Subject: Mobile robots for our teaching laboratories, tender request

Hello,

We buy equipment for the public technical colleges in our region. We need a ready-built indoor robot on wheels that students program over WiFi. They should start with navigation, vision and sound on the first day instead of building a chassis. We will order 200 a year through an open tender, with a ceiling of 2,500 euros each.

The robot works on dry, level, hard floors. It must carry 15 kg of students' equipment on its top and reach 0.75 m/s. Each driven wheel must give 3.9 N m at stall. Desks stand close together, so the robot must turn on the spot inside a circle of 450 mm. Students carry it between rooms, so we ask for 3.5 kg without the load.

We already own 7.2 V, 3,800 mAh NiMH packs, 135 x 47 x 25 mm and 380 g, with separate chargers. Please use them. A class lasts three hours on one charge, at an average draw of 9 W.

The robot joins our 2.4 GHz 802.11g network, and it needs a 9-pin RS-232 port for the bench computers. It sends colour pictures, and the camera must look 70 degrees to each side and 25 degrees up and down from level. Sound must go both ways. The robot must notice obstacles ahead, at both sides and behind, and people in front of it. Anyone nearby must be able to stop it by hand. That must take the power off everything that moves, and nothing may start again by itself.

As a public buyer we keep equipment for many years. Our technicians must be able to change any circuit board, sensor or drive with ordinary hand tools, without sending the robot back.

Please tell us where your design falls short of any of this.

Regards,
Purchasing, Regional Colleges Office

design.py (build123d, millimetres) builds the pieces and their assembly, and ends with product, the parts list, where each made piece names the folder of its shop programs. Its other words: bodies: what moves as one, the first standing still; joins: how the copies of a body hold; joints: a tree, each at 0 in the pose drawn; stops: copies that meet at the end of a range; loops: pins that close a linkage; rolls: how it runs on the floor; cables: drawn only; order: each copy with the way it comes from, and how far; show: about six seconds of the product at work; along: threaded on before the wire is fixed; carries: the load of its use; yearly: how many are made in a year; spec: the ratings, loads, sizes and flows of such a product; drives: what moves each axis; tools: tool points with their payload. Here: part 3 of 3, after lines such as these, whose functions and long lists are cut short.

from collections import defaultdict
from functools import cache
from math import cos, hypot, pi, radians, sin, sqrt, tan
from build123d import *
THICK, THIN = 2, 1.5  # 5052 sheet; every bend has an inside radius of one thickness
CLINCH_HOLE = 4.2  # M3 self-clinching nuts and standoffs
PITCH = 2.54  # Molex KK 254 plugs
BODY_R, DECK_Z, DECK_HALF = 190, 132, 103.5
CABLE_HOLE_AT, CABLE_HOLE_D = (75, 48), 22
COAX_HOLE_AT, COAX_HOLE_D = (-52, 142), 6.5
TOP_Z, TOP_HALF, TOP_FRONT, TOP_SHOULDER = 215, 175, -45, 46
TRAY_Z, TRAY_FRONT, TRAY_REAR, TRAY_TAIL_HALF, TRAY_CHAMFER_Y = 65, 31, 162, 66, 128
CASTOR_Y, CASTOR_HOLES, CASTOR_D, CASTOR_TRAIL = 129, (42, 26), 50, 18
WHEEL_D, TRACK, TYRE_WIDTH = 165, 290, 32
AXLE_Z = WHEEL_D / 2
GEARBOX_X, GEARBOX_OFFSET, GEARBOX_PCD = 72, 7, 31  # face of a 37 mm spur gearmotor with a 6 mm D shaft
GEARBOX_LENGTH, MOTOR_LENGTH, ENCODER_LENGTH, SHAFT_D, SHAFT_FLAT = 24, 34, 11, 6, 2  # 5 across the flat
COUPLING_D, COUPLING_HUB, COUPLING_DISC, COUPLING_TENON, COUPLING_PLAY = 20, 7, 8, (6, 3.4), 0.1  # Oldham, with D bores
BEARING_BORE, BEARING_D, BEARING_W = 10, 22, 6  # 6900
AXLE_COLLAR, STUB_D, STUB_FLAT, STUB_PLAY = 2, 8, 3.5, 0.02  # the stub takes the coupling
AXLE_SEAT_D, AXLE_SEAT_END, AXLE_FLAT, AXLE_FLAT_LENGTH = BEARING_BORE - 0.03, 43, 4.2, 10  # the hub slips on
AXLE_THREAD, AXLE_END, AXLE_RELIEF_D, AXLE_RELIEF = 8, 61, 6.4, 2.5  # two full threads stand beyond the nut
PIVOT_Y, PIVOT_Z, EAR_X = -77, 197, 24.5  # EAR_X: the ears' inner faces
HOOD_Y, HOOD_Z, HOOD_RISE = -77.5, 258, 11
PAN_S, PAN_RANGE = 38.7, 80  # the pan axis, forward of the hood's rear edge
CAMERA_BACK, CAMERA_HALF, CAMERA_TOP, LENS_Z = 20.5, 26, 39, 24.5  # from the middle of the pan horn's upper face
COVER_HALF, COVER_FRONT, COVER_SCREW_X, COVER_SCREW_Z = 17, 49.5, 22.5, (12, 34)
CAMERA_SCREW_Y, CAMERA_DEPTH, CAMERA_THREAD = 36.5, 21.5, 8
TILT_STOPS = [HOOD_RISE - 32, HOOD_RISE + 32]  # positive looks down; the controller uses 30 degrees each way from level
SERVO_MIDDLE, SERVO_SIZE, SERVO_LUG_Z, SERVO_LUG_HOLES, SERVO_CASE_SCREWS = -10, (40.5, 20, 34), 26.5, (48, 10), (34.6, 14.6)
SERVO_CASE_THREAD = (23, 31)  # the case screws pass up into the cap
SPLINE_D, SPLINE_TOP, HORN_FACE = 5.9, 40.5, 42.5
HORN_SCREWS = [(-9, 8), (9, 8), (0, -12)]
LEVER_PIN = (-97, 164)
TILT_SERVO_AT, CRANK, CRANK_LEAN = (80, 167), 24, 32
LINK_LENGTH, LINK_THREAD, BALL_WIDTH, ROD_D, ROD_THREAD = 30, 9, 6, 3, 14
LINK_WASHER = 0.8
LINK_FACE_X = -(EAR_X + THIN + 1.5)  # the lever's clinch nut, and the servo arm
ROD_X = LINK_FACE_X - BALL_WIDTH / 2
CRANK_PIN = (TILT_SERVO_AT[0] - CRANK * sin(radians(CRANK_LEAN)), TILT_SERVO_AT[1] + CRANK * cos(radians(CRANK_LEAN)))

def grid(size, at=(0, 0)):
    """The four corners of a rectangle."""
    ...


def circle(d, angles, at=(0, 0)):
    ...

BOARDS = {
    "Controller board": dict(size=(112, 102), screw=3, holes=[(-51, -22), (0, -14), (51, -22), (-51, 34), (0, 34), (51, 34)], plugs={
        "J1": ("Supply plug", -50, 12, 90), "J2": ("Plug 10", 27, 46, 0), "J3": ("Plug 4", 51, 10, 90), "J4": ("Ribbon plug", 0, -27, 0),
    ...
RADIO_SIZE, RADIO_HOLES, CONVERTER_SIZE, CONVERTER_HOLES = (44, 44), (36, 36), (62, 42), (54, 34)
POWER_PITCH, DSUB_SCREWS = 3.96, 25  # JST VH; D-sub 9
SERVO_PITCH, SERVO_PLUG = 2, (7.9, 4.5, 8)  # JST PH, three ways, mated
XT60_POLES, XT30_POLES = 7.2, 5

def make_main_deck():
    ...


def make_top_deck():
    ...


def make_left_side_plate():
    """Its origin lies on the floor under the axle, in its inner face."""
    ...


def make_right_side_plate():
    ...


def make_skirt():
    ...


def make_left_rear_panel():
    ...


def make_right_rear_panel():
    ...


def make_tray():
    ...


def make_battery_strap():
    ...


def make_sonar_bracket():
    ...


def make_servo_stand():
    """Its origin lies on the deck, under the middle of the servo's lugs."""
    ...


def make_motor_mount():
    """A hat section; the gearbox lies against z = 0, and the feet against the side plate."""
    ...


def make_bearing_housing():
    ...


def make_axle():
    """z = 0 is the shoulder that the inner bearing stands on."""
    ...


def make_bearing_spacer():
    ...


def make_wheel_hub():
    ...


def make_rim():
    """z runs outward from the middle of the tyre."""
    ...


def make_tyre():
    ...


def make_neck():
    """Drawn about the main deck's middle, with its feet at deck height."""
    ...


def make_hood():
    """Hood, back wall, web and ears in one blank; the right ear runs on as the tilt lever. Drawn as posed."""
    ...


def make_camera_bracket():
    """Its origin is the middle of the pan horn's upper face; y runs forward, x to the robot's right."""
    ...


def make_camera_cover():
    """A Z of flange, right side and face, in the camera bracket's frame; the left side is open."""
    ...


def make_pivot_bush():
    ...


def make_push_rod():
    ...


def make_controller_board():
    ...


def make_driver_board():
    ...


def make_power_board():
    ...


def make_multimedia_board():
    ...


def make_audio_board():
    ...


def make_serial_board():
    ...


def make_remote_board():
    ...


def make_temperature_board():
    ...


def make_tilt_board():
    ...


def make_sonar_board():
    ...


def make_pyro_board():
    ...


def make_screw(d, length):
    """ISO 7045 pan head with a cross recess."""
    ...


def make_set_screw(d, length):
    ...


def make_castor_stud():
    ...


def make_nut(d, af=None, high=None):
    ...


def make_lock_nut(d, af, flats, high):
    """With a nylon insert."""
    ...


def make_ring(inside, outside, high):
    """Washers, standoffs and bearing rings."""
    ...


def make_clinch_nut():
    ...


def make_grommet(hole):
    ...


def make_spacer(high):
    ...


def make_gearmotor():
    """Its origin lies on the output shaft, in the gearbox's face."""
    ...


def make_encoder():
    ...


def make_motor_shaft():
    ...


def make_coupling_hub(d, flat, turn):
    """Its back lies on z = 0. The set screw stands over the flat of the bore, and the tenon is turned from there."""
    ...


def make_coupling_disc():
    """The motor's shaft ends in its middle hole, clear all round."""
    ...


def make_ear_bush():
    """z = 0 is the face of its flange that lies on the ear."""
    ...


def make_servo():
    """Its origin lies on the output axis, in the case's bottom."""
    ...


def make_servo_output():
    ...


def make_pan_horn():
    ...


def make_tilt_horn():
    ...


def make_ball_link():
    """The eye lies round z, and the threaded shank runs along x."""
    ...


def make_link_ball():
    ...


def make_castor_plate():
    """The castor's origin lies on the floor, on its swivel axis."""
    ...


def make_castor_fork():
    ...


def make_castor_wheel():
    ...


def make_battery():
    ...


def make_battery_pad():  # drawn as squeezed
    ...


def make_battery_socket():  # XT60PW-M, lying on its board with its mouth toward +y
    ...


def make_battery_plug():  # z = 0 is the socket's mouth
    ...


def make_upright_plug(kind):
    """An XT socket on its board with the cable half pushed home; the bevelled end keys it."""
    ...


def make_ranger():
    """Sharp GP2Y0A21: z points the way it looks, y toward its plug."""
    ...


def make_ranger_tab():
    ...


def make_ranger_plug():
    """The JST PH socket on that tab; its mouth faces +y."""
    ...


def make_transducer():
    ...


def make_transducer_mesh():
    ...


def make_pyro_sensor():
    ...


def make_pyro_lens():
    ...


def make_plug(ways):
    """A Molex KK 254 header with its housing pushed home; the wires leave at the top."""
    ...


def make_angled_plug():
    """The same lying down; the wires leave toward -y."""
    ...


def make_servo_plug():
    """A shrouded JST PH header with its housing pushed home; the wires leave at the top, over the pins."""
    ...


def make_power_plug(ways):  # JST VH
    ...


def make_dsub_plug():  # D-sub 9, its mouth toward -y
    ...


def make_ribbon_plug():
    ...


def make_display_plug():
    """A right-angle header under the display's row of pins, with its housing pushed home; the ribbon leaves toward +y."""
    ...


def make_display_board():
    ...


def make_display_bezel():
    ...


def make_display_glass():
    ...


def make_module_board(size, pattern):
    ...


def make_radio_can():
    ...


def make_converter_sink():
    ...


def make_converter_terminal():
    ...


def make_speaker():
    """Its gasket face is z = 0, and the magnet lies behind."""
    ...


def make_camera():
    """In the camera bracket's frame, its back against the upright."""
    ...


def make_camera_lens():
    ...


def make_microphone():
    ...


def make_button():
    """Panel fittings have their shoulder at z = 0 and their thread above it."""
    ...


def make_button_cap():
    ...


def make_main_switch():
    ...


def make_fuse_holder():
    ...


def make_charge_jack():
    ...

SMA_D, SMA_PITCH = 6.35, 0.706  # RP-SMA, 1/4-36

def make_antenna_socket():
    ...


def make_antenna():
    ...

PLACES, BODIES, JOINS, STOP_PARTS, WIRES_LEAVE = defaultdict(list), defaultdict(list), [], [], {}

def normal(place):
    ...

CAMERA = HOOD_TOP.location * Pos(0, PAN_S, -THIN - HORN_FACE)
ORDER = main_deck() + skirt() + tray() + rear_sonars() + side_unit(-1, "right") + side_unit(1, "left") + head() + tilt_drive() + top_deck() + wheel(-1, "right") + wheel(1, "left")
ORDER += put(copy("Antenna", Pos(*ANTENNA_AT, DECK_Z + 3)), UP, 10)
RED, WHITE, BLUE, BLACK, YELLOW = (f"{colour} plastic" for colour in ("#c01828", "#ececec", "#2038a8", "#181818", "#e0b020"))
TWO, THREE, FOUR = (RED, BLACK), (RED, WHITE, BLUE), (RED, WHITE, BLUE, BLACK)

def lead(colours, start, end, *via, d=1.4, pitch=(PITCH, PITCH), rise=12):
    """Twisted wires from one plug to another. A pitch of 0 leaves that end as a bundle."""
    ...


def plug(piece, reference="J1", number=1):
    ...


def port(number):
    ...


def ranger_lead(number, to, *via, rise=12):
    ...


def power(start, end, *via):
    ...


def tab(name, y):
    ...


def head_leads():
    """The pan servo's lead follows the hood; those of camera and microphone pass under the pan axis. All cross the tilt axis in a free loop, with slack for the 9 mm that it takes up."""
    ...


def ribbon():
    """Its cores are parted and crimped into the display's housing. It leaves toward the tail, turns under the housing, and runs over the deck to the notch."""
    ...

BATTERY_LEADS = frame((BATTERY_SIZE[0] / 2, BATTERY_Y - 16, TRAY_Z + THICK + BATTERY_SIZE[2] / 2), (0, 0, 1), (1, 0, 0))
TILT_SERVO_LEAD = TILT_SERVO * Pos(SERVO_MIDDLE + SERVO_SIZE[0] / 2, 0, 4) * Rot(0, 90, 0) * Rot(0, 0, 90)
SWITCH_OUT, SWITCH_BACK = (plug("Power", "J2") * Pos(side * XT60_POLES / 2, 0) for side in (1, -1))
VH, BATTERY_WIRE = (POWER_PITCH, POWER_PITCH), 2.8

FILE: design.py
# Rails
#   7.2 V, 7 A, and 21 A for at most 2.5 s: battery, XT60 at power board J1, from its J2 through the 15 A fuse and the 25 A main switch, and from its J3 to the converter, all in 1.5 mm2;
#     the jack for the separate NiMH charger joins at J4 in 0.5 mm2, behind a 3 A resettable fuse and a blocking diode; J5 reports the pack's voltage to controller J27
#   13 V, 3 A, and 8.5 A peak: converter to the XT30 at driver J1 in 1 mm2, and on from driver J5 to controller J1 in 0.5 mm2; the logic hangs on it, and so takes what the motors give back
#   13 V behind the stop relay: both bridges, and the servos' regulator
#   5 V logic, 1.3 A, and 5 V servo, 2 A: a step-down regulator each on the controller
#   3.3 V, 0.2 A: a linear regulator on each board that needs it
# Loads and inputs
#   left and right motor, 3.5 A each: a DRV8874 bridge each, limited at 3.7 A, driver J2 and J3, 0.5 mm2; no holding brakes, and without PWM the bridges are open and the wheels coast;
#     a second relay, its coil beside the stop relay's, drops out with it and moves one lead of each motor from its bridge to a 100 ohm, 3 W resistor
#   driver J4 to controller J2: PWM, each motor's current, and the stop latch's RUN and READY; a stall of 2.5 s, or a lasting 1.4 A in either motor, drops the latch as the button does
#   stop button: driver SW1, in series with the relay's coil; it cuts wheels and servos, which stay off after its release until a fresh press of the start button, at driver SW2, sets the latch
#   encoders: controller J20, J21; pan and tilt servo, 0.8 A each: J22, J23, on JST PH housings crimped to their leads
#   sonars: J5 to J10; rangers: J11 to J17; pyroelectric boards: J18, J19; remote, temperature and tilt boards: J24 to J26; display: ribbon J4
#   multimedia board: controller J3; its J2 camera, J3 audio board (speaker J2, microphone J3), J4 radio, J5 serial board; antenna: coax from the radio
CABLES = [
    *lead(TWO, BATTERY_LEADS, plug("Power"), (91, 104, 96), (66, 90, 100), (-46, 101, 114), d=BATTERY_WIRE, pitch=(4, XT60_POLES), rise=16),
    *power(SWITCH_OUT, tab("fuse", 3), (-58, 62, 117), (-66, 64, 96)),
    *power(tab("fuse", -3), tab("switch", -10), (-62, 76, 86), (-61, 96, 90)),
    *power(tab("switch", 10), SWITCH_BACK, (-52, 76, 123)),
    *lead(TWO[::-1], plug("Power", "J3"), WIRES_LEAVE["converter", "in"], (-62, 30, 116), (-14, 32, 120), d=BATTERY_WIRE, pitch=(XT30_POLES, 6), rise=18),
    *lead(TWO, WIRES_LEAVE["jack"], plug("Power", "J4"), (-92, 76, 100), (-44, 78, 104), d=1.6, pitch=(4, POWER_PITCH), rise=14),
    *lead([YELLOW], plug("Power", "J5") * Pos(-PITCH / 2, 0), port(27) * Pos(-PITCH / 2, 0), (-73, 52, 174), (-60, 34, 178)),
    *lead(TWO[::-1], WIRES_LEAVE["converter", "out"], plug("Driver"), (79, 52, 112), (79, 52, 176), d=2.2, pitch=(6, XT30_POLES), rise=18),
    *lead((RED, BLACK, YELLOW), plug("Driver", "J5"), port(1), (52, 78, 194), (16, 30, 194), d=1.6, pitch=VH, rise=34),
    *lead(TWO, WIRES_LEAVE["left", "motor"], plug("Driver", "J2"), (32, 36, 103), (70, 43, 106), (70, 43, 182), (64, 84, 182), d=1.6, pitch=VH, rise=13),
    *lead(TWO, WIRES_LEAVE["right", "motor"], plug("Driver", "J3"), (-6, 40, 104), (70, 52, 113), (70, 52, 176), (44, 88, 184), d=1.6, pitch=VH, rise=13),
    *lead(TWO, WIRES_LEAVE["button"], plug("Driver", "SW1"), (50, -90, 98), (45, -30, 116), (55, 25, 116), (80, 43, 114), (80, 43, 172), (54, 62, 178), pitch=(6, PITCH)),
    *lead(TWO, WIRES_LEAVE["start"], plug("Driver", "SW2"), (92, 66, 108), (82, 47.5, 112), (82, 47.5, 193), (52, 60, 191), pitch=(6, PITCH)),
    *lead((*FOUR, YELLOW) * 2, port(2), plug("Driver", "J4"), rise=24),
    *lead(FOUR, WIRES_LEAVE["right", "encoder"], port(20), (-48, -30, 94), (-73, -33, 110), (-73, -33, 172), (-52, -36, 192), (-26, -33, 192)),
    *lead(FOUR, WIRES_LEAVE["left", "encoder"], port(21), (48, -30, 94), (73, -33, 110), (73, -33, 172), (48, -36, 186)),
    *lead(FOUR, plug("Sonar", number=1), port(5), (-80, -70, 98), (-80, -52, 112), (-80, -52, 152), (-62, -66, 154)),
    *lead(FOUR, plug("Sonar", number=2), port(6), (-40, -100, 98), (-74, -66, 102), (-74, -50, 114), (-74, -50, 146), (-58, -69, 142), (-28, -72, 140)),
    *lead(FOUR, plug("Sonar", number=3), port(7), (80, -70, 98), (80, -52, 112), (80, -52, 152), (62, -66, 154)),
    *lead(FOUR, plug("Sonar", number=4), port(8), (-80, 82, 170), (-62, 62, 180)),
    *lead(FOUR, plug("Sonar", number=5), port(9), (0, 128, 190), (6, 70, 192)),
    *lead(FOUR, plug("Sonar", number=6), port(10), (86, 82, 172), (66, 60, 190)),
    *ranger_lead(1, 11, (-81, -64, 104), (-81, -45, 114), (-81, -45, 166), (-64, -36, 180)),
    *ranger_lead(2, 12, (-73, -60, 100), (-73, -42, 112), (-73, -42, 168), (-56, -38, 184)),
    *ranger_lead(3, 13, (73, -60, 100), (73, -42, 112), (73, -42, 168), (56, -38, 184)),
    *ranger_lead(4, 14, (88, -112, 98), (81, -64, 104), (81, -45, 114), (81, -45, 166), (64, -36, 180)),
    *ranger_lead(5, 17, (-62, 166, 75), (-78, 146, 102), (-79, 110, 118), (-79, 44, 116), (-79, 44, 170), (-58, 38, 184)),
    *ranger_lead(6, 15, (-68, 2, 186)),
    *ranger_lead(7, 16, (68, 2, 186)),
    *lead(THREE, plug("Pyro", number=1), port(18), (-88, -54, 150), (-62, -46, 180), (-44, -42, 196), (-16, -36, 194)),
    *lead(THREE, plug("Pyro", number=2), port(19), (88, -54, 156), (60, -48, 182), (34, -38, 186)),
    *lead(FOUR, plug("Remote"), port(24), (-64, -72, 168), (-50, -73, 148)),
    *lead(THREE, plug("Temperature"), port(25) * Pos(-PITCH / 2, 0), (-42, -70, 166), (-40, -76, 144)),
    *lead(FOUR, plug("Tilt"), port(26), (38, -86, 171), (31.5, -83, 150)),
    *lead(("#5a3418 plastic", RED, "#e07818 plastic"), TILT_SERVO_LEAD, port(23), (2, 48, 182), d=1.1, pitch=(1.1, SERVO_PITCH)),
    *lead(FOUR, port(3), plug("Multimedia"), (47, 24, 187), (68, 25, 185), rise=14),
    *lead(FOUR, plug("Multimedia", "J3"), plug("Audio"), (46, 8, 200), (-62, 20, 200)),
    *lead(FOUR, plug("Multimedia", "J4"), WIRES_LEAVE["radio"], (62, 36, 202), (-50, 42, 202)),
    *lead(FOUR, plug("Multimedia", "J5"), plug("Serial"), (92, 56, 190), (56, 122, 190)),
    *lead(TWO, WIRES_LEAVE["speaker"], plug("Audio", "J2"), (-8, -70, 176), (-16, -50, 194), (-62, -28, 198), pitch=(6, PITCH)),
    *lead(["#c8a070 plastic"], WIRES_LEAVE["radio coax"], WIRES_LEAVE["antenna"], (*COAX_HOLE_AT, 166), (*COAX_HOLE_AT, 109), d=1.8, rise=11),
    *head_leads(),
    *ribbon(),
]

if __name__ == "__main__":
    assembly = Compound(children=[
        *[at * make_main_deck() for at in PLACES["Main deck"]],  # Main deck
        *[at * make_top_deck() for at in PLACES["Top deck"]],  # Top deck
        *[at * make_left_side_plate() for at in PLACES["Left side plate"]],  # Left side plate
        *[at * make_right_side_plate() for at in PLACES["Right side plate"]],  # Right side plate
        *[at * make_skirt() for at in PLACES["Skirt"]],  # Skirt

        *[at * make_left_rear_panel() for at in PLACES["Left rear panel"]],  # Left rear panel
        *[at * make_right_rear_panel() for at in PLACES["Right rear panel"]],  # Right rear panel
        *[at * make_tray() for at in PLACES["Tray"]],  # Tray
        *[at * make_battery_strap() for at in PLACES["Battery strap"]],  # Battery strap
        *[at * make_sonar_bracket() for at in PLACES["Sonar bracket"]],  # Sonar bracket
        *[at * make_servo_stand() for at in PLACES["Servo stand"]],  # Servo stand
        *[at * make_motor_mount() for at in PLACES["Motor mount"]],  # Motor mount
        *[at * make_bearing_housing() for at in PLACES["Bearing housing"]],  # Bearing housing
        *[at * make_axle() for at in PLACES["Axle"]],  # Axle
        *[at * make_bearing_spacer() for at in PLACES["Bearing spacer"]],  # Bearing spacer
        *[at * make_wheel_hub() for at in PLACES["Wheel hub"]],  # Wheel hub
        *[at * make_neck() for at in PLACES["Neck"]],  # Neck
        *[at * make_hood() for at in PLACES["Hood"]],  # Hood
        *[at * make_camera_bracket() for at in PLACES["Camera bracket"]],  # Camera bracket
        *[at * make_camera_cover() for at in PLACES["Camera cover"]],  # Camera cover
        *[at * make_pivot_bush() for at in PLACES["Pivot bush"]],  # Pivot bush
        *[at * make_push_rod() for at in PLACES["Push rod"]],  # Push rod
        *[at * make_controller_board() for at in PLACES["Controller board"]],  # Controller board
        *[at * make_driver_board() for at in PLACES["Driver board"]],  # Driver board
        *[at * make_power_board() for at in PLACES["Power board"]],  # Power board
        *[at * make_multimedia_board() for at in PLACES["Multimedia board"]],  # Multimedia board
        *[at * make_audio_board() for at in PLACES["Audio board"]],  # Audio board
        *[at * make_serial_board() for at in PLACES["Serial board"]],  # Serial board
        *[at * make_remote_board() for at in PLACES["Remote board"]],  # Remote board
        *[at * make_temperature_board() for at in PLACES["Temperature board"]],  # Temperature board
        *[at * make_tilt_board() for at in PLACES["Tilt board"]],  # Tilt board
        *[at * make_sonar_board() for at in PLACES["Sonar board"]],  # Sonar board
        *[at * make_pyro_board() for at in PLACES["Pyro board"]],  # Pyro board
        *[at * make_gearmotor() for at in PLACES["Gearmotor"]],  # Gearmotor
        *[at * make_encoder() for at in PLACES["Encoder"]],  # Encoder
        *[at * make_motor_shaft() for at in PLACES["Motor shaft"]],  # Motor shaft
        *[at * make_coupling_hub(SHAFT_D, SHAFT_FLAT, 0) for at in PLACES["Motor coupling hub"]],  # Motor coupling hub
        *[at * make_coupling_disc() for at in PLACES["Coupling disc"]],  # Coupling disc
        *[at * make_coupling_hub(STUB_D, STUB_FLAT, 90) for at in PLACES["Axle coupling hub"]],  # Axle coupling hub
        *[at * make_rim() for at in PLACES["Rim"]],  # Rim
        *[at * make_tyre() for at in PLACES["Tyre"]],  # Tyre
        *[at * make_ear_bush() for at in PLACES["Ear bush"]],  # Ear bush
        *[at * make_servo() for at in PLACES["Servo"]],  # Servo
        *[at * make_servo_output() for at in PLACES["Servo output"]],  # Servo output
        *[at * make_pan_horn() for at in PLACES["Pan horn"]],  # Pan horn
        *[at * make_tilt_horn() for at in PLACES["Tilt horn"]],  # Tilt horn
        *[at * make_ball_link() for at in PLACES["Ball link"]],  # Ball link
        *[at * make_link_ball() for at in PLACES["Link ball"]],  # Link ball
        *[at * make_castor_plate() for at in PLACES["Castor plate"]],  # Castor plate
        *[at * make_castor_fork() for at in PLACES["Castor fork"]],  # Castor fork
        *[at * make_castor_wheel() for at in PLACES["Castor wheel"]],  # Castor wheel
        *[at * make_battery() for at in PLACES["Battery"]],  # Battery
        *[at * make_battery_pad() for at in PLACES["Battery pad"]],  # Battery pad
        *[at * make_battery_socket() for at in PLACES["Battery socket"]],  # Battery socket
        *[at * make_battery_plug() for at in PLACES["Battery plug"]],  # Battery plug
        *[at * make_upright_plug("Switch plug") for at in PLACES["Switch plug"]],  # Switch plug
        *[at * make_upright_plug("Converter plug") for at in PLACES["Converter plug"]],  # Converter plug
        *[at * make_upright_plug("Inlet plug") for at in PLACES["Inlet plug"]],  # Inlet plug
        *[at * make_castor_stud() for at in PLACES["Castor stud"]],  # Castor stud
        *[at * make_ranger() for at in PLACES["Ranger"]],  # Ranger
        *[at * make_ranger_tab() for at in PLACES["Ranger tab"]],  # Ranger tab
        *[at * make_ranger_plug() for at in PLACES["Ranger plug"]],  # Ranger plug
        *[at * make_transducer() for at in PLACES["Transducer"]],  # Transducer
        *[at * make_transducer_mesh() for at in PLACES["Transducer mesh"]],  # Transducer mesh
        *[at * make_pyro_sensor() for at in PLACES["Pyro sensor"]],  # Pyro sensor
        *[at * make_pyro_lens() for at in PLACES["Pyro lens"]],  # Pyro lens
        *[at * make_angled_plug() for at in PLACES["Angled plug"]],  # Angled plug
        *[at * make_servo_plug() for at in PLACES["Servo plug"]],  # Servo plug
        *[at * make_power_plug(2) for at in PLACES["Power plug"]],  # Power plug
        *[at * make_power_plug(3) for at in PLACES["Supply plug"]],  # Supply plug
        *[at * make_display_plug() for at in PLACES["Display plug"]],  # Display plug
        *[at * make_ribbon_plug() for at in PLACES["Ribbon plug"]],  # Ribbon plug
        *[at * make_display_board() for at in PLACES["Display board"]],  # Display board
        *[at * make_display_bezel() for at in PLACES["Display bezel"]],  # Display bezel
        *[at * make_display_glass() for at in PLACES["Display glass"]],  # Display glass
        *[at * make_radio_can() for at in PLACES["Radio can"]],  # Radio can
        *[at * make_converter_sink() for at in PLACES["Converter sink"]],  # Converter sink
        *[at * make_converter_terminal() for at in PLACES["Converter terminal"]],  # Converter terminal
        *[at * make_speaker() for at in PLACES["Speaker"]],  # Speaker
        *[at * make_camera() for at in PLACES["Camera"]],  # Camera
        *[at * make_camera_lens() for at in PLACES["Camera lens"]],  # Camera lens
        *[at * make_microphone() for at in PLACES["Microphone"]],  # Microphone
        *[at * make_main_switch() for at in PLACES["Main switch"]],  # Main switch
        *[at * make_fuse_holder() for at in PLACES["Fuse holder"]],  # Fuse holder
        *[at * make_charge_jack() for at in PLACES["Charge jack"]],  # Charge jack
        *[at * make_antenna_socket() for at in PLACES["Antenna socket"]],  # Antenna socket
        *[at * make_antenna() for at in PLACES["Antenna"]],  # Antenna
        *[at * make_clinch_nut() for at in PLACES["Clinch nut"]],  # Clinch nut
        *[at * make_dsub_plug() for at in PLACES["D-sub plug"]],  # D-sub plug
        *[at * make_grommet(CABLE_HOLE_D) for at in PLACES["Cable grommet"]],  # Cable grommet
        *[at * make_grommet(COAX_HOLE_D) for at in PLACES["Coax grommet"]],  # Coax grommet
        *[at * make_button() for at in PLACES["Stop button"]],  # Stop button
        *[at * make_button_cap() for at in PLACES["Stop button cap"]],  # Stop button cap
        *[at * make_button() for at in PLACES["Start button"]],  # Start button
        *[at * make_button_cap() for at in PLACES["Start button cap"]],  # Start button cap
        *[at * make_module_board(RADIO_SIZE, RADIO_HOLES) for at in PLACES["Radio board"]],  # Radio board
        *[at * make_plug(4) for at in PLACES["Radio plug"]],  # Radio plug
        *[at * make_module_board(CONVERTER_SIZE, CONVERTER_HOLES) for at in PLACES["Converter board"]],  # Converter board
        *[at * make_ring(13.9, BEARING_D, BEARING_W) for at in PLACES["Bearing outer ring"]],  # Bearing outer ring
        *[at * make_ring(BEARING_BORE, 13.8, BEARING_W) for at in PLACES["Bearing inner ring"]],  # Bearing inner ring
        *[at * make_ring(8.4, 24, 2) for at in PLACES["Wheel washer"]],  # Wheel washer
        *[at * make_lock_nut(8, 13, 6.8, 9.2) for at in PLACES["Wheel nut"]],  # Wheel nut
        *[at * make_lock_nut(4, 7, 3.2, 5) for at in PLACES["Castor nut"]],  # Castor nut
        *[at * make_screw(2, 30) for at in PLACES["Servo case screw"]],  # Servo case screw
        *[at * make_ring(3.2, 9, LINK_WASHER) for at in PLACES["Link washer"]],  # Link washer
        *[at * make_ring(2.2, 5, 0.3) for at in PLACES["Nylon washer M2"]],  # Nylon washer M2
        *[at * make_ring(3, CLINCH_HOLE, 8) for at in PLACES["Standoff M3x8"]],  # Standoff M3x8
        *[at * make_ring(3, CLINCH_HOLE, 12) for at in PLACES["Standoff M3x12"]],  # Standoff M3x12
        *[at * make_nut(12, 15, 2.5) for at in PLACES["Panel nut"]],  # Panel nut
        *[at * make_nut(8, 13, 4) for at in PLACES["Jack nut"]],  # Jack nut
        *[at * make_nut(SMA_D, 8, 2) for at in PLACES["Antenna nut"]],  # Antenna nut
        *[at * make_set_screw(4, 5) for at in PLACES["Set screw M4x5"]],  # Set screw M4x5
        *[at * make_plug(2) for at in PLACES["Plug 2"]],  # Plug 2
        *[at * make_plug(3) for at in PLACES["Plug 3"]],  # Plug 3
        *[at * make_plug(4) for at in PLACES["Plug 4"]],  # Plug 4
        *[at * make_plug(10) for at in PLACES["Plug 10"]],  # Plug 10
        *[at * make_spacer(3) for at in PLACES["Spacer 3"]],  # Spacer 3
        *[at * make_spacer(4) for at in PLACES["Spacer 4"]],  # Spacer 4
        *[at * make_spacer(8) for at in PLACES["Spacer 8"]],  # Spacer 8
        *[at * make_nut(2) for at in PLACES["Nut M2"]],  # Nut M2
        *[at * make_nut(3) for at in PLACES["Nut M3"]],  # Nut M3
        *[at * make_screw(2, 4) for at in PLACES["Screw M2x4"]],  # Screw M2x4
        *[at * make_screw(2, 6) for at in PLACES["Screw M2x6"]],  # Screw M2x6
        *[at * make_screw(2, 8) for at in PLACES["Screw M2x8"]],  # Screw M2x8
        *[at * make_screw(2, 10) for at in PLACES["Screw M2x10"]],  # Screw M2x10
        *[at * make_screw(2, 14) for at in PLACES["Screw M2x14"]],  # Screw M2x14
        *[at * make_screw(3, 6) for at in PLACES["Screw M3x6"]],  # Screw M3x6
        *[at * make_screw(3, 8) for at in PLACES["Screw M3x8"]],  # Screw M3x8
        *[at * make_screw(3, 10) for at in PLACES["Screw M3x10"]],  # Screw M3x10
    ])


def made(name, material, finish, **more):
    return name, {"folder": name.lower().replace(" ", "_"), "material": material, "finish": finish, **more}


def bought(name, what, finish=None, material=None, grams=None, **more):
    return name, {key: value for key, value in {"bought": what, "finish": finish, "material": material, "grams": grams, **more}.items() if value is not None}


def thread(male, d, pitch, start, end):
    return {"male": male, "d": d, "pitch": pitch, "from": list(start), "to": list(end)}


def tapped(d, pitch, points, z):
    return [thread(False, d, pitch, (*p, z[0]), (*p, z[1])) for p in points]


SHEET, ORANGE, GREY = "aluminium 5052-H32", "#dc4414 paint", "#9a9c9f paint"
GEARMOTOR = "DC gear motor 37 mm, 12 V, 90 rpm, stall 40 kg cm at 3.5 A, with optical encoder of 800 counts a turn"
SERVO = "standard hobby servo 40 x 20, 5 V, 0.32 N m, travel 180 degrees"
CASTOR, BALL_LINK = "swivel plate castor 50 mm with ball race, 25 kg", "M3 nylon ball link with steel ball"
RANGER, TRANSDUCER = "infrared ranger Sharp GP2Y0A21, 5 V, with its JST PH plug", "ultrasonic transducer 16 mm, 40 kHz"
DISPLAY, RADIO = "graphic LCD module 128 x 64, 5 V, takes 3.3 V logic, 75 x 53", "WiFi module 802.11g with two serial channels, 5 V"
CONVERTER = "step-up converter module, 4.5 to 11 V and 25 A peak in, set to 13 V, 5 A and 9 A peak out, with screw terminals"
CAMERA_UNIT = "colour CMOS camera module 5 V, serial, with lens"
BATTERY_CONNECTOR = "XT60 connector pair, 30 A: XT60PW-M board half and cable half"
COUPLING = "Oldham coupling 20 x 22, D bores 6 and 8, 7 N m peak"
WHEEL = "7 inch wheel 165 x 32: EVA foam tyre on an ABS rim with a 19 mm hexagon drive socket"
BUTTON = "latching push button M12, normally closed, 24 V 3 A, with red cap"
START_BUTTON = "momentary push button M12, normally open, 24 V 3 A, with green cap"
PIECES = dict([
    *[made(name, SHEET, ORANGE) for name in ("Top deck", "Skirt", "Neck", "Hood", "Camera bracket", "Camera cover")],
    *[made(name, SHEET, GREY) for name in ("Main deck", "Left side plate", "Right side plate", "Left rear panel", "Right rear panel", "Tray", "Battery strap", "Sonar bracket", "Servo stand", "Motor mount")],
    *[made(name, "aluminium 6061-T6", "aluminium") for name in ("Bearing housing", "Bearing spacer", "Wheel hub")],
    made("Axle", "stainless steel 303", "stainless steel", threads=[thread(True, 8, 1.25, (0, 0, AXLE_END), (0, 0, AXLE_SEAT_END + AXLE_RELIEF))]),
    made("Pivot bush", "stainless steel 303", "stainless steel"),
    made("Push rod", "stainless steel 304", "stainless steel"),
    *[made(name, "FR4", "#86ad58 plastic" if name == "Pyro board" else "#1f6b3f plastic") for name in BOARDS],
    bought("Gearmotor", GEARMOTOR, "zinc steel", "steel", 293.5, threads=tapped(3, 0.5, circle(GEARBOX_PCD, range(30, 360, 60), (GEARBOX_OFFSET, 0)), (0, -6))),
    bought("Encoder", GEARMOTOR, "black plastic", "ABS", 15),
    bought("Motor shaft", GEARMOTOR, "steel", "steel", 6.5),
    *[bought(f"{end} coupling hub", COUPLING, "aluminium", "aluminium", 6, threads=[thread(False, 4, 0.7, (COUPLING_D / 2, 0, COUPLING_HUB / 2), (flat, 0, COUPLING_HUB / 2))])
      for end, flat in (("Motor", SHAFT_FLAT), ("Axle", STUB_FLAT))],
    bought("Coupling disc", COUPLING, "black plastic", "POM", 2),
    bought("Rim", WHEEL, "#b4b6b9 plastic", "ABS", 74),
    bought("Tyre", WHEEL, "#1a1a1a rubber", "foam", 56),
    bought("Ear bush", "flanged plastic plain bearing 6 x 8 x 2.5", "#d8d4b8 plastic", "POM", 0.2),
    bought("Servo", SERVO, "black plastic", "ABS", 41, threads=tapped(2, 0.4, grid(SERVO_CASE_SCREWS, (SERVO_MIDDLE, 0)), SERVO_CASE_THREAD)),
    bought("Servo output", SERVO, "brass", "brass", 2, threads=tapped(3, 0.5, [(0, 0)], (SPLINE_TOP, SPLINE_TOP - 7))),
    bought("Servo case screw", "servo case screw M2 x 30, pan head", "zinc steel", "steel", 0.8, threads=[thread(True, 2, 0.4, (0, 0, -30), (0, 0, -20))]),
    bought("Pan horn", "aluminium servo disc 38 mm, 25-tooth spline, tapped M2", "aluminium", "aluminium", 8, threads=tapped(2, 0.4, [(y, x) for x, y in HORN_SCREWS], (HORN_FACE, HORN_FACE + 2.5))),
    bought("Tilt horn", "aluminium servo arm 24 mm, 25-tooth spline, tapped M3", "aluminium", "aluminium", 3, threads=tapped(3, 0.5, [(CRANK, 0)], (HORN_FACE, HORN_FACE - 3))),
    bought("Ball link", BALL_LINK, "#303030 plastic", "PA6", 1, threads=[thread(False, 3, 0.5, (LINK_LENGTH, 0, 0), (LINK_LENGTH - LINK_THREAD - 3, 0, 0))]),
    bought("Link ball", BALL_LINK, "steel", "steel", 1),
    bought("Castor plate", CASTOR, "zinc steel", "steel", 40),
    bought("Castor fork", CASTOR, "zinc steel", "steel", 35),
    bought("Castor wheel", CASTOR, "black plastic", "PP", 28),
    bought("Battery", "NiMH battery pack 7.2 V 3800 mAh, six sub-C cells and a thermal cut-out, with leads", "#e6e6e0 plastic", "PVC", 380),
    bought("Battery pad", "self-adhesive foam pad 20 x 20 x 6", "black rubber", "foam", 0.3),
    bought("Battery socket", BATTERY_CONNECTOR, "#e0b020 plastic", "PA6", 4),
    bought("Battery plug", BATTERY_CONNECTOR, "#e0b020 plastic", "PA6", 3.5),
    bought("Switch plug", "XT60 connector pair, 30 A: upright board half and cable half", "#e0b020 plastic", "PA6", 7),
    bought("Converter plug", "XT30 connector pair, 15 A and 30 A peak: upright board half and cable half", "#e0b020 plastic", "PA6", 2),
    bought("Inlet plug", "XT30 connector pair, 15 A and 30 A peak: upright male board half and female cable half", "#e0b020 plastic", "PA6", 2),
    bought("Cable grommet", "rubber grommet for a 22 mm hole in 2 mm sheet", "black rubber", "rubber", 1.2),
    bought("Coax grommet", "rubber grommet for a 6.5 mm hole in 2 mm sheet", "black rubber", "rubber", 0.2),
    bought("Ranger", RANGER, "black plastic", "ABS", 3.5),
    bought("Ranger tab", RANGER, "#7a5a34 plastic", "FR4", 0.1),
    bought("Ranger plug", RANGER, "white plastic", "PA6", 0.5),
    bought("Transducer", TRANSDUCER, "aluminium", "aluminium", 1.8),
    bought("Transducer mesh", TRANSDUCER, "#2a2a2a paint", "steel", 0.2),
    bought("Pyro sensor", "pyroelectric infrared sensor RE200B, TO-5", "steel", "steel", 1),
    bought("Pyro lens", "Fresnel dome lens 24 mm for PIR sensors, with two pegs", "#e4e6ea plastic", "HDPE", 1.5),
    *[bought(f"Plug {ways}", f"Molex KK 254 header with crimp housing, {ways} ways, 4 A", "#e8e4d6 plastic", "PA6", 0.3 * ways) for ways in (2, 3, 4, 10)],
    bought("Angled plug", "Molex KK 254 right-angle header with crimp housing, 4 ways, 4 A", "#e8e4d6 plastic", "PA6", 1.2),
    bought("Servo plug", "JST PH header with crimp housing, 3 ways, 2 A", "#e8e4d6 plastic", "PA6", 0.3),
    bought("Power plug", "JST VH header with crimp housing, 2 ways, 10 A", "white plastic", "PA6", 1.5),
    bought("Supply plug", "JST VH header with crimp housing, 3 ways, 10 A", "white plastic", "PA6", 2),
    bought("D-sub plug", "D-sub 9 right-angle plug", "zinc steel", "PBT-GF30", 8),
    bought("Ribbon plug", "IDC box header with socket, 2 x 10 ways", "#606060 plastic", "PBT-GF30", 4.5),
    bought("Display plug", "right-angle pin header with keyed crimp housing, 20 ways at 2.54", "black plastic", "PBT-GF30", 3),
    bought("Display board", DISPLAY, "#1f6b3f plastic", "FR4", 14),
    bought("Display bezel", DISPLAY, "black paint", "steel", 8),
    bought("Display glass", DISPLAY, "#4a4fb8 plastic", "glass", 14),
    bought("Radio board", RADIO, "#1f6b3f plastic", "FR4", 8),
    bought("Radio can", RADIO, "steel", "steel", 16),
    bought("Radio plug", RADIO, "#e8e4d6 plastic", "PA6", 1),
    bought("Converter board", CONVERTER, "#1f4f8f plastic", "FR4", 25),
    bought("Converter sink", CONVERTER, "black paint", "aluminium", 32),
    bought("Converter terminal", CONVERTER, "#2f8f4f plastic", "PA6", 3),
    bought("Speaker", "loudspeaker 28 mm, 8 ohm 1 W, with two lugs", "black plastic", "ABS", 8),
    bought("Camera", CAMERA_UNIT, "#c8ccd4 plastic", "ABS", 12, threads=[thread(False, 3, 0.5, (COVER_HALF - THIN, CAMERA_SCREW_Y, LENS_Z), (COVER_HALF - THIN - CAMERA_THREAD, CAMERA_SCREW_Y, LENS_Z))]),
    bought("Camera lens", CAMERA_UNIT, "black plastic", "ABS", 3),
    bought("Microphone", "directional electret microphone capsule 9.7 mm", "black paint", "aluminium", 1),
    bought("Stop button", BUTTON, "blackened steel", "brass", 10, threads=[thread(True, 12, 0.75, (0, 0, 8), (0, 0, 0))]),
    bought("Stop button cap", BUTTON, "#d01018 plastic", "ABS", 1),
    bought("Start button", START_BUTTON, "blackened steel", "brass", 10, threads=[thread(True, 12, 0.75, (0, 0, 8), (0, 0, 0))]),
    bought("Start button cap", START_BUTTON, "#189038 plastic", "ABS", 1),
    bought("Main switch", "toggle switch M12, 12 V DC 25 A, with 6.3 mm tabs", "chrome", "brass", 22, threads=[thread(True, 12, 0.75, (0, 0, 7), (0, 0, 0))]),
    bought("Fuse holder", "panel fuse holder M12, 30 A, with fuse 6.3 x 32, 15 A", "black plastic", "PBT-GF30", 10, threads=[thread(True, 12, 0.75, (0, 0, 7), (0, 0, 0))]),
    bought("Panel nut", "panel nut M12 x 0.75, 15 across flats", "brass", "brass", 2, threads=tapped(12, 0.75, [(0, 0)], (0, 2.5))),
    bought("Charge jack", "JACK 5.5x2.1"),
    bought("Jack nut", "ISO4035 M8x1"),
    bought("Antenna socket", "RP-SMA bulkhead socket with coaxial lead", "brass", "brass", 4, threads=[thread(True, SMA_D, SMA_PITCH, (0, 0, 10), (0, 0, 0))]),
    bought("Antenna nut", "SMA panel nut 1/4-36", "brass", "brass", 0.5, threads=tapped(SMA_D, SMA_PITCH, [(0, 0)], (0, 2))),
    bought("Antenna", "2.4 GHz whip antenna 5 dBi, RP-SMA", "#161616 plastic", "ABS", 20, threads=tapped(SMA_D, SMA_PITCH, [(0, 0)], (0, 6))),
    bought("Bearing outer ring", "BEARING 6900"),
    bought("Bearing inner ring", "BEARING 6900"),
    bought("Wheel washer", "large washer ISO 7093 M8", "zinc steel", "steel", 6),
    bought("Wheel nut", "ISO7040 M8"),
    bought("Castor stud", "STUD M4x10"),
    bought("Castor nut", "ISO10511 M4"),
    bought("Link washer", "large washer ISO 7093 M3", "zinc steel", "steel", 0.3),
    bought("Nylon washer M2", "NYLON M2"),
    bought("Clinch nut", "CLINCH M3"),
    *[bought(name, name.replace("Standoff", "STANDOFF")) for name in PLACES if name.startswith("Standoff")],
    *[bought(name, f"nylon shoulder spacer M2 x {name[7:]}", "#dfe3e8 plastic", "PA6", 0.1) for name in PLACES if name.startswith("Spacer")],
    *[bought(name, name.replace("Set screw", "ISO4026")) for name in PLACES if name.startswith("Set screw")],
    *[bought(name, name.replace("Screw", "ISO7045")) for name in PLACES if name.startswith("Screw")],
    *[bought(name, name.replace("Nut", "ISO4032")) for name in PLACES if name.startswith("Nut")],
])

product = {
    "name": "WiFi mobile robot",
    "yearly": 200,
    "pieces": PIECES,
    "bodies": dict(BODIES),
    "joins": JOINS,
    "joints": [
        {"name": "right wheel", "type": "hinge", "on": "frame", "moves": "right wheel", "at": [-TRACK / 2, 0, AXLE_Z], "axis": [1, 0, 0]},
        {"name": "left wheel", "type": "hinge", "on": "frame", "moves": "left wheel", "at": [TRACK / 2, 0, AXLE_Z], "axis": [1, 0, 0]},
        {"name": "castor swivel", "type": "hinge", "on": "frame", "moves": "castor fork", "at": [0, CASTOR_Y, TRAY_Z - 7], "axis": [0, 0, 1]},
        {"name": "castor wheel", "type": "hinge", "on": "castor fork", "moves": "castor wheel", "at": [0, CASTOR_Y + CASTOR_TRAIL, CASTOR_D / 2], "axis": [1, 0, 0]},
        {"name": "tilt", "type": "hinge", "on": "frame", "moves": "head", "at": [0, PIVOT_Y, PIVOT_Z], "axis": [1, 0, 0], "range": TILT_STOPS},
        {"name": "pan", "type": "hinge", "on": "head", "moves": "camera", "at": list(CAMERA.position), "axis": list(normal(CAMERA)), "range": [-PAN_RANGE, PAN_RANGE]},
        {"name": "tilt crank", "type": "hinge", "on": "frame", "moves": "tilt crank", "at": [LINK_FACE_X, *TILT_SERVO_AT], "axis": [1, 0, 0]},  # it only swings, through 102 degrees
        {"name": "push rod", "type": "hinge", "on": "head", "moves": "push rod", "at": [ROD_X, *LEVER_PIN], "axis": [1, 0, 0]},  # a ball link, working in one plane
    ],
    "stops": [{"joint": "tilt", "at": at, "between": STOP_PARTS} for at in TILT_STOPS],
    "loops": [{"between": ["push rod", "tilt crank"], "at": [ROD_X, *CRANK_PIN], "axis": [1, 0, 0]}],  # the other ball link
    "drives": [  # peak is the stall torque; the wheels' 520 degrees a second are 0.75 m/s
        # The castor lifts at 2 m/s2 of braking, so the controller brakes and backs off at 1 m/s2 at most; on a reset or a lost signal the wheels coast, on a stop a resistor brakes each, and they are never shorted
        {"joint": "right wheel", "by": ["Gearmotor-1", "Motor shaft-1"], "rated": 1.3, "peak": 3.9, "speed": 520, "brake": False},
        {"joint": "left wheel", "by": ["Gearmotor-2", "Motor shaft-2"], "rated": 1.3, "peak": 3.9, "speed": 520, "brake": False},
        # The servo turns the crank, which works this joint through the rod at 1.35 to 2.35 : 1; the least torque and the mean speed stand here
        {"joint": "tilt", "by": ["Servo-2", "Servo output-2"], "rated": 0.27, "peak": 0.43, "speed": 190, "brake": False},
        {"joint": "pan", "by": ["Servo-1", "Servo output-1"], "rated": 0.2, "peak": 0.32, "speed": 300, "brake": False},
    ],
    "tools": [{"on": "Top deck-1", "at": [0, TOP_SHOULDER, TOP_Z], "payload_kg": 15}],
    "rolls": {"along": [0, -1, 0], "wheels": [["right wheel", "Tyre-1"], ["left wheel", "Tyre-2"], ["castor wheel", "Castor wheel-1"]]},
    "carries": [{"on": ["Top deck-1"], "newtons": 150}],
    "cables": CABLES,
    "order": ORDER,
    "show": [
        {"move": {"roll": 300, "tilt": HOOD_RISE}, "seconds": 1.6},
        {"move": {"pan": -70, "tilt": 35}, "seconds": 0.9},
        {"move": {"pan": 70, "tilt": -15}, "seconds": 1.4},
        {"move": {"pan": 0, "tilt": 0}, "seconds": 0.7},
        {"move": {"roll": 0}, "seconds": 1.6},
    ],
    "spec": {"size": [2 * TOP_HALF, 2 * BODY_R, None], "grams": 3500, "volts": 7.2, "watts": 9, "run_hours": 3,
             "loads": [{"joint": f"{hand} wheel", "newton_metres": 3.9} for hand in ("right", "left")]},
}
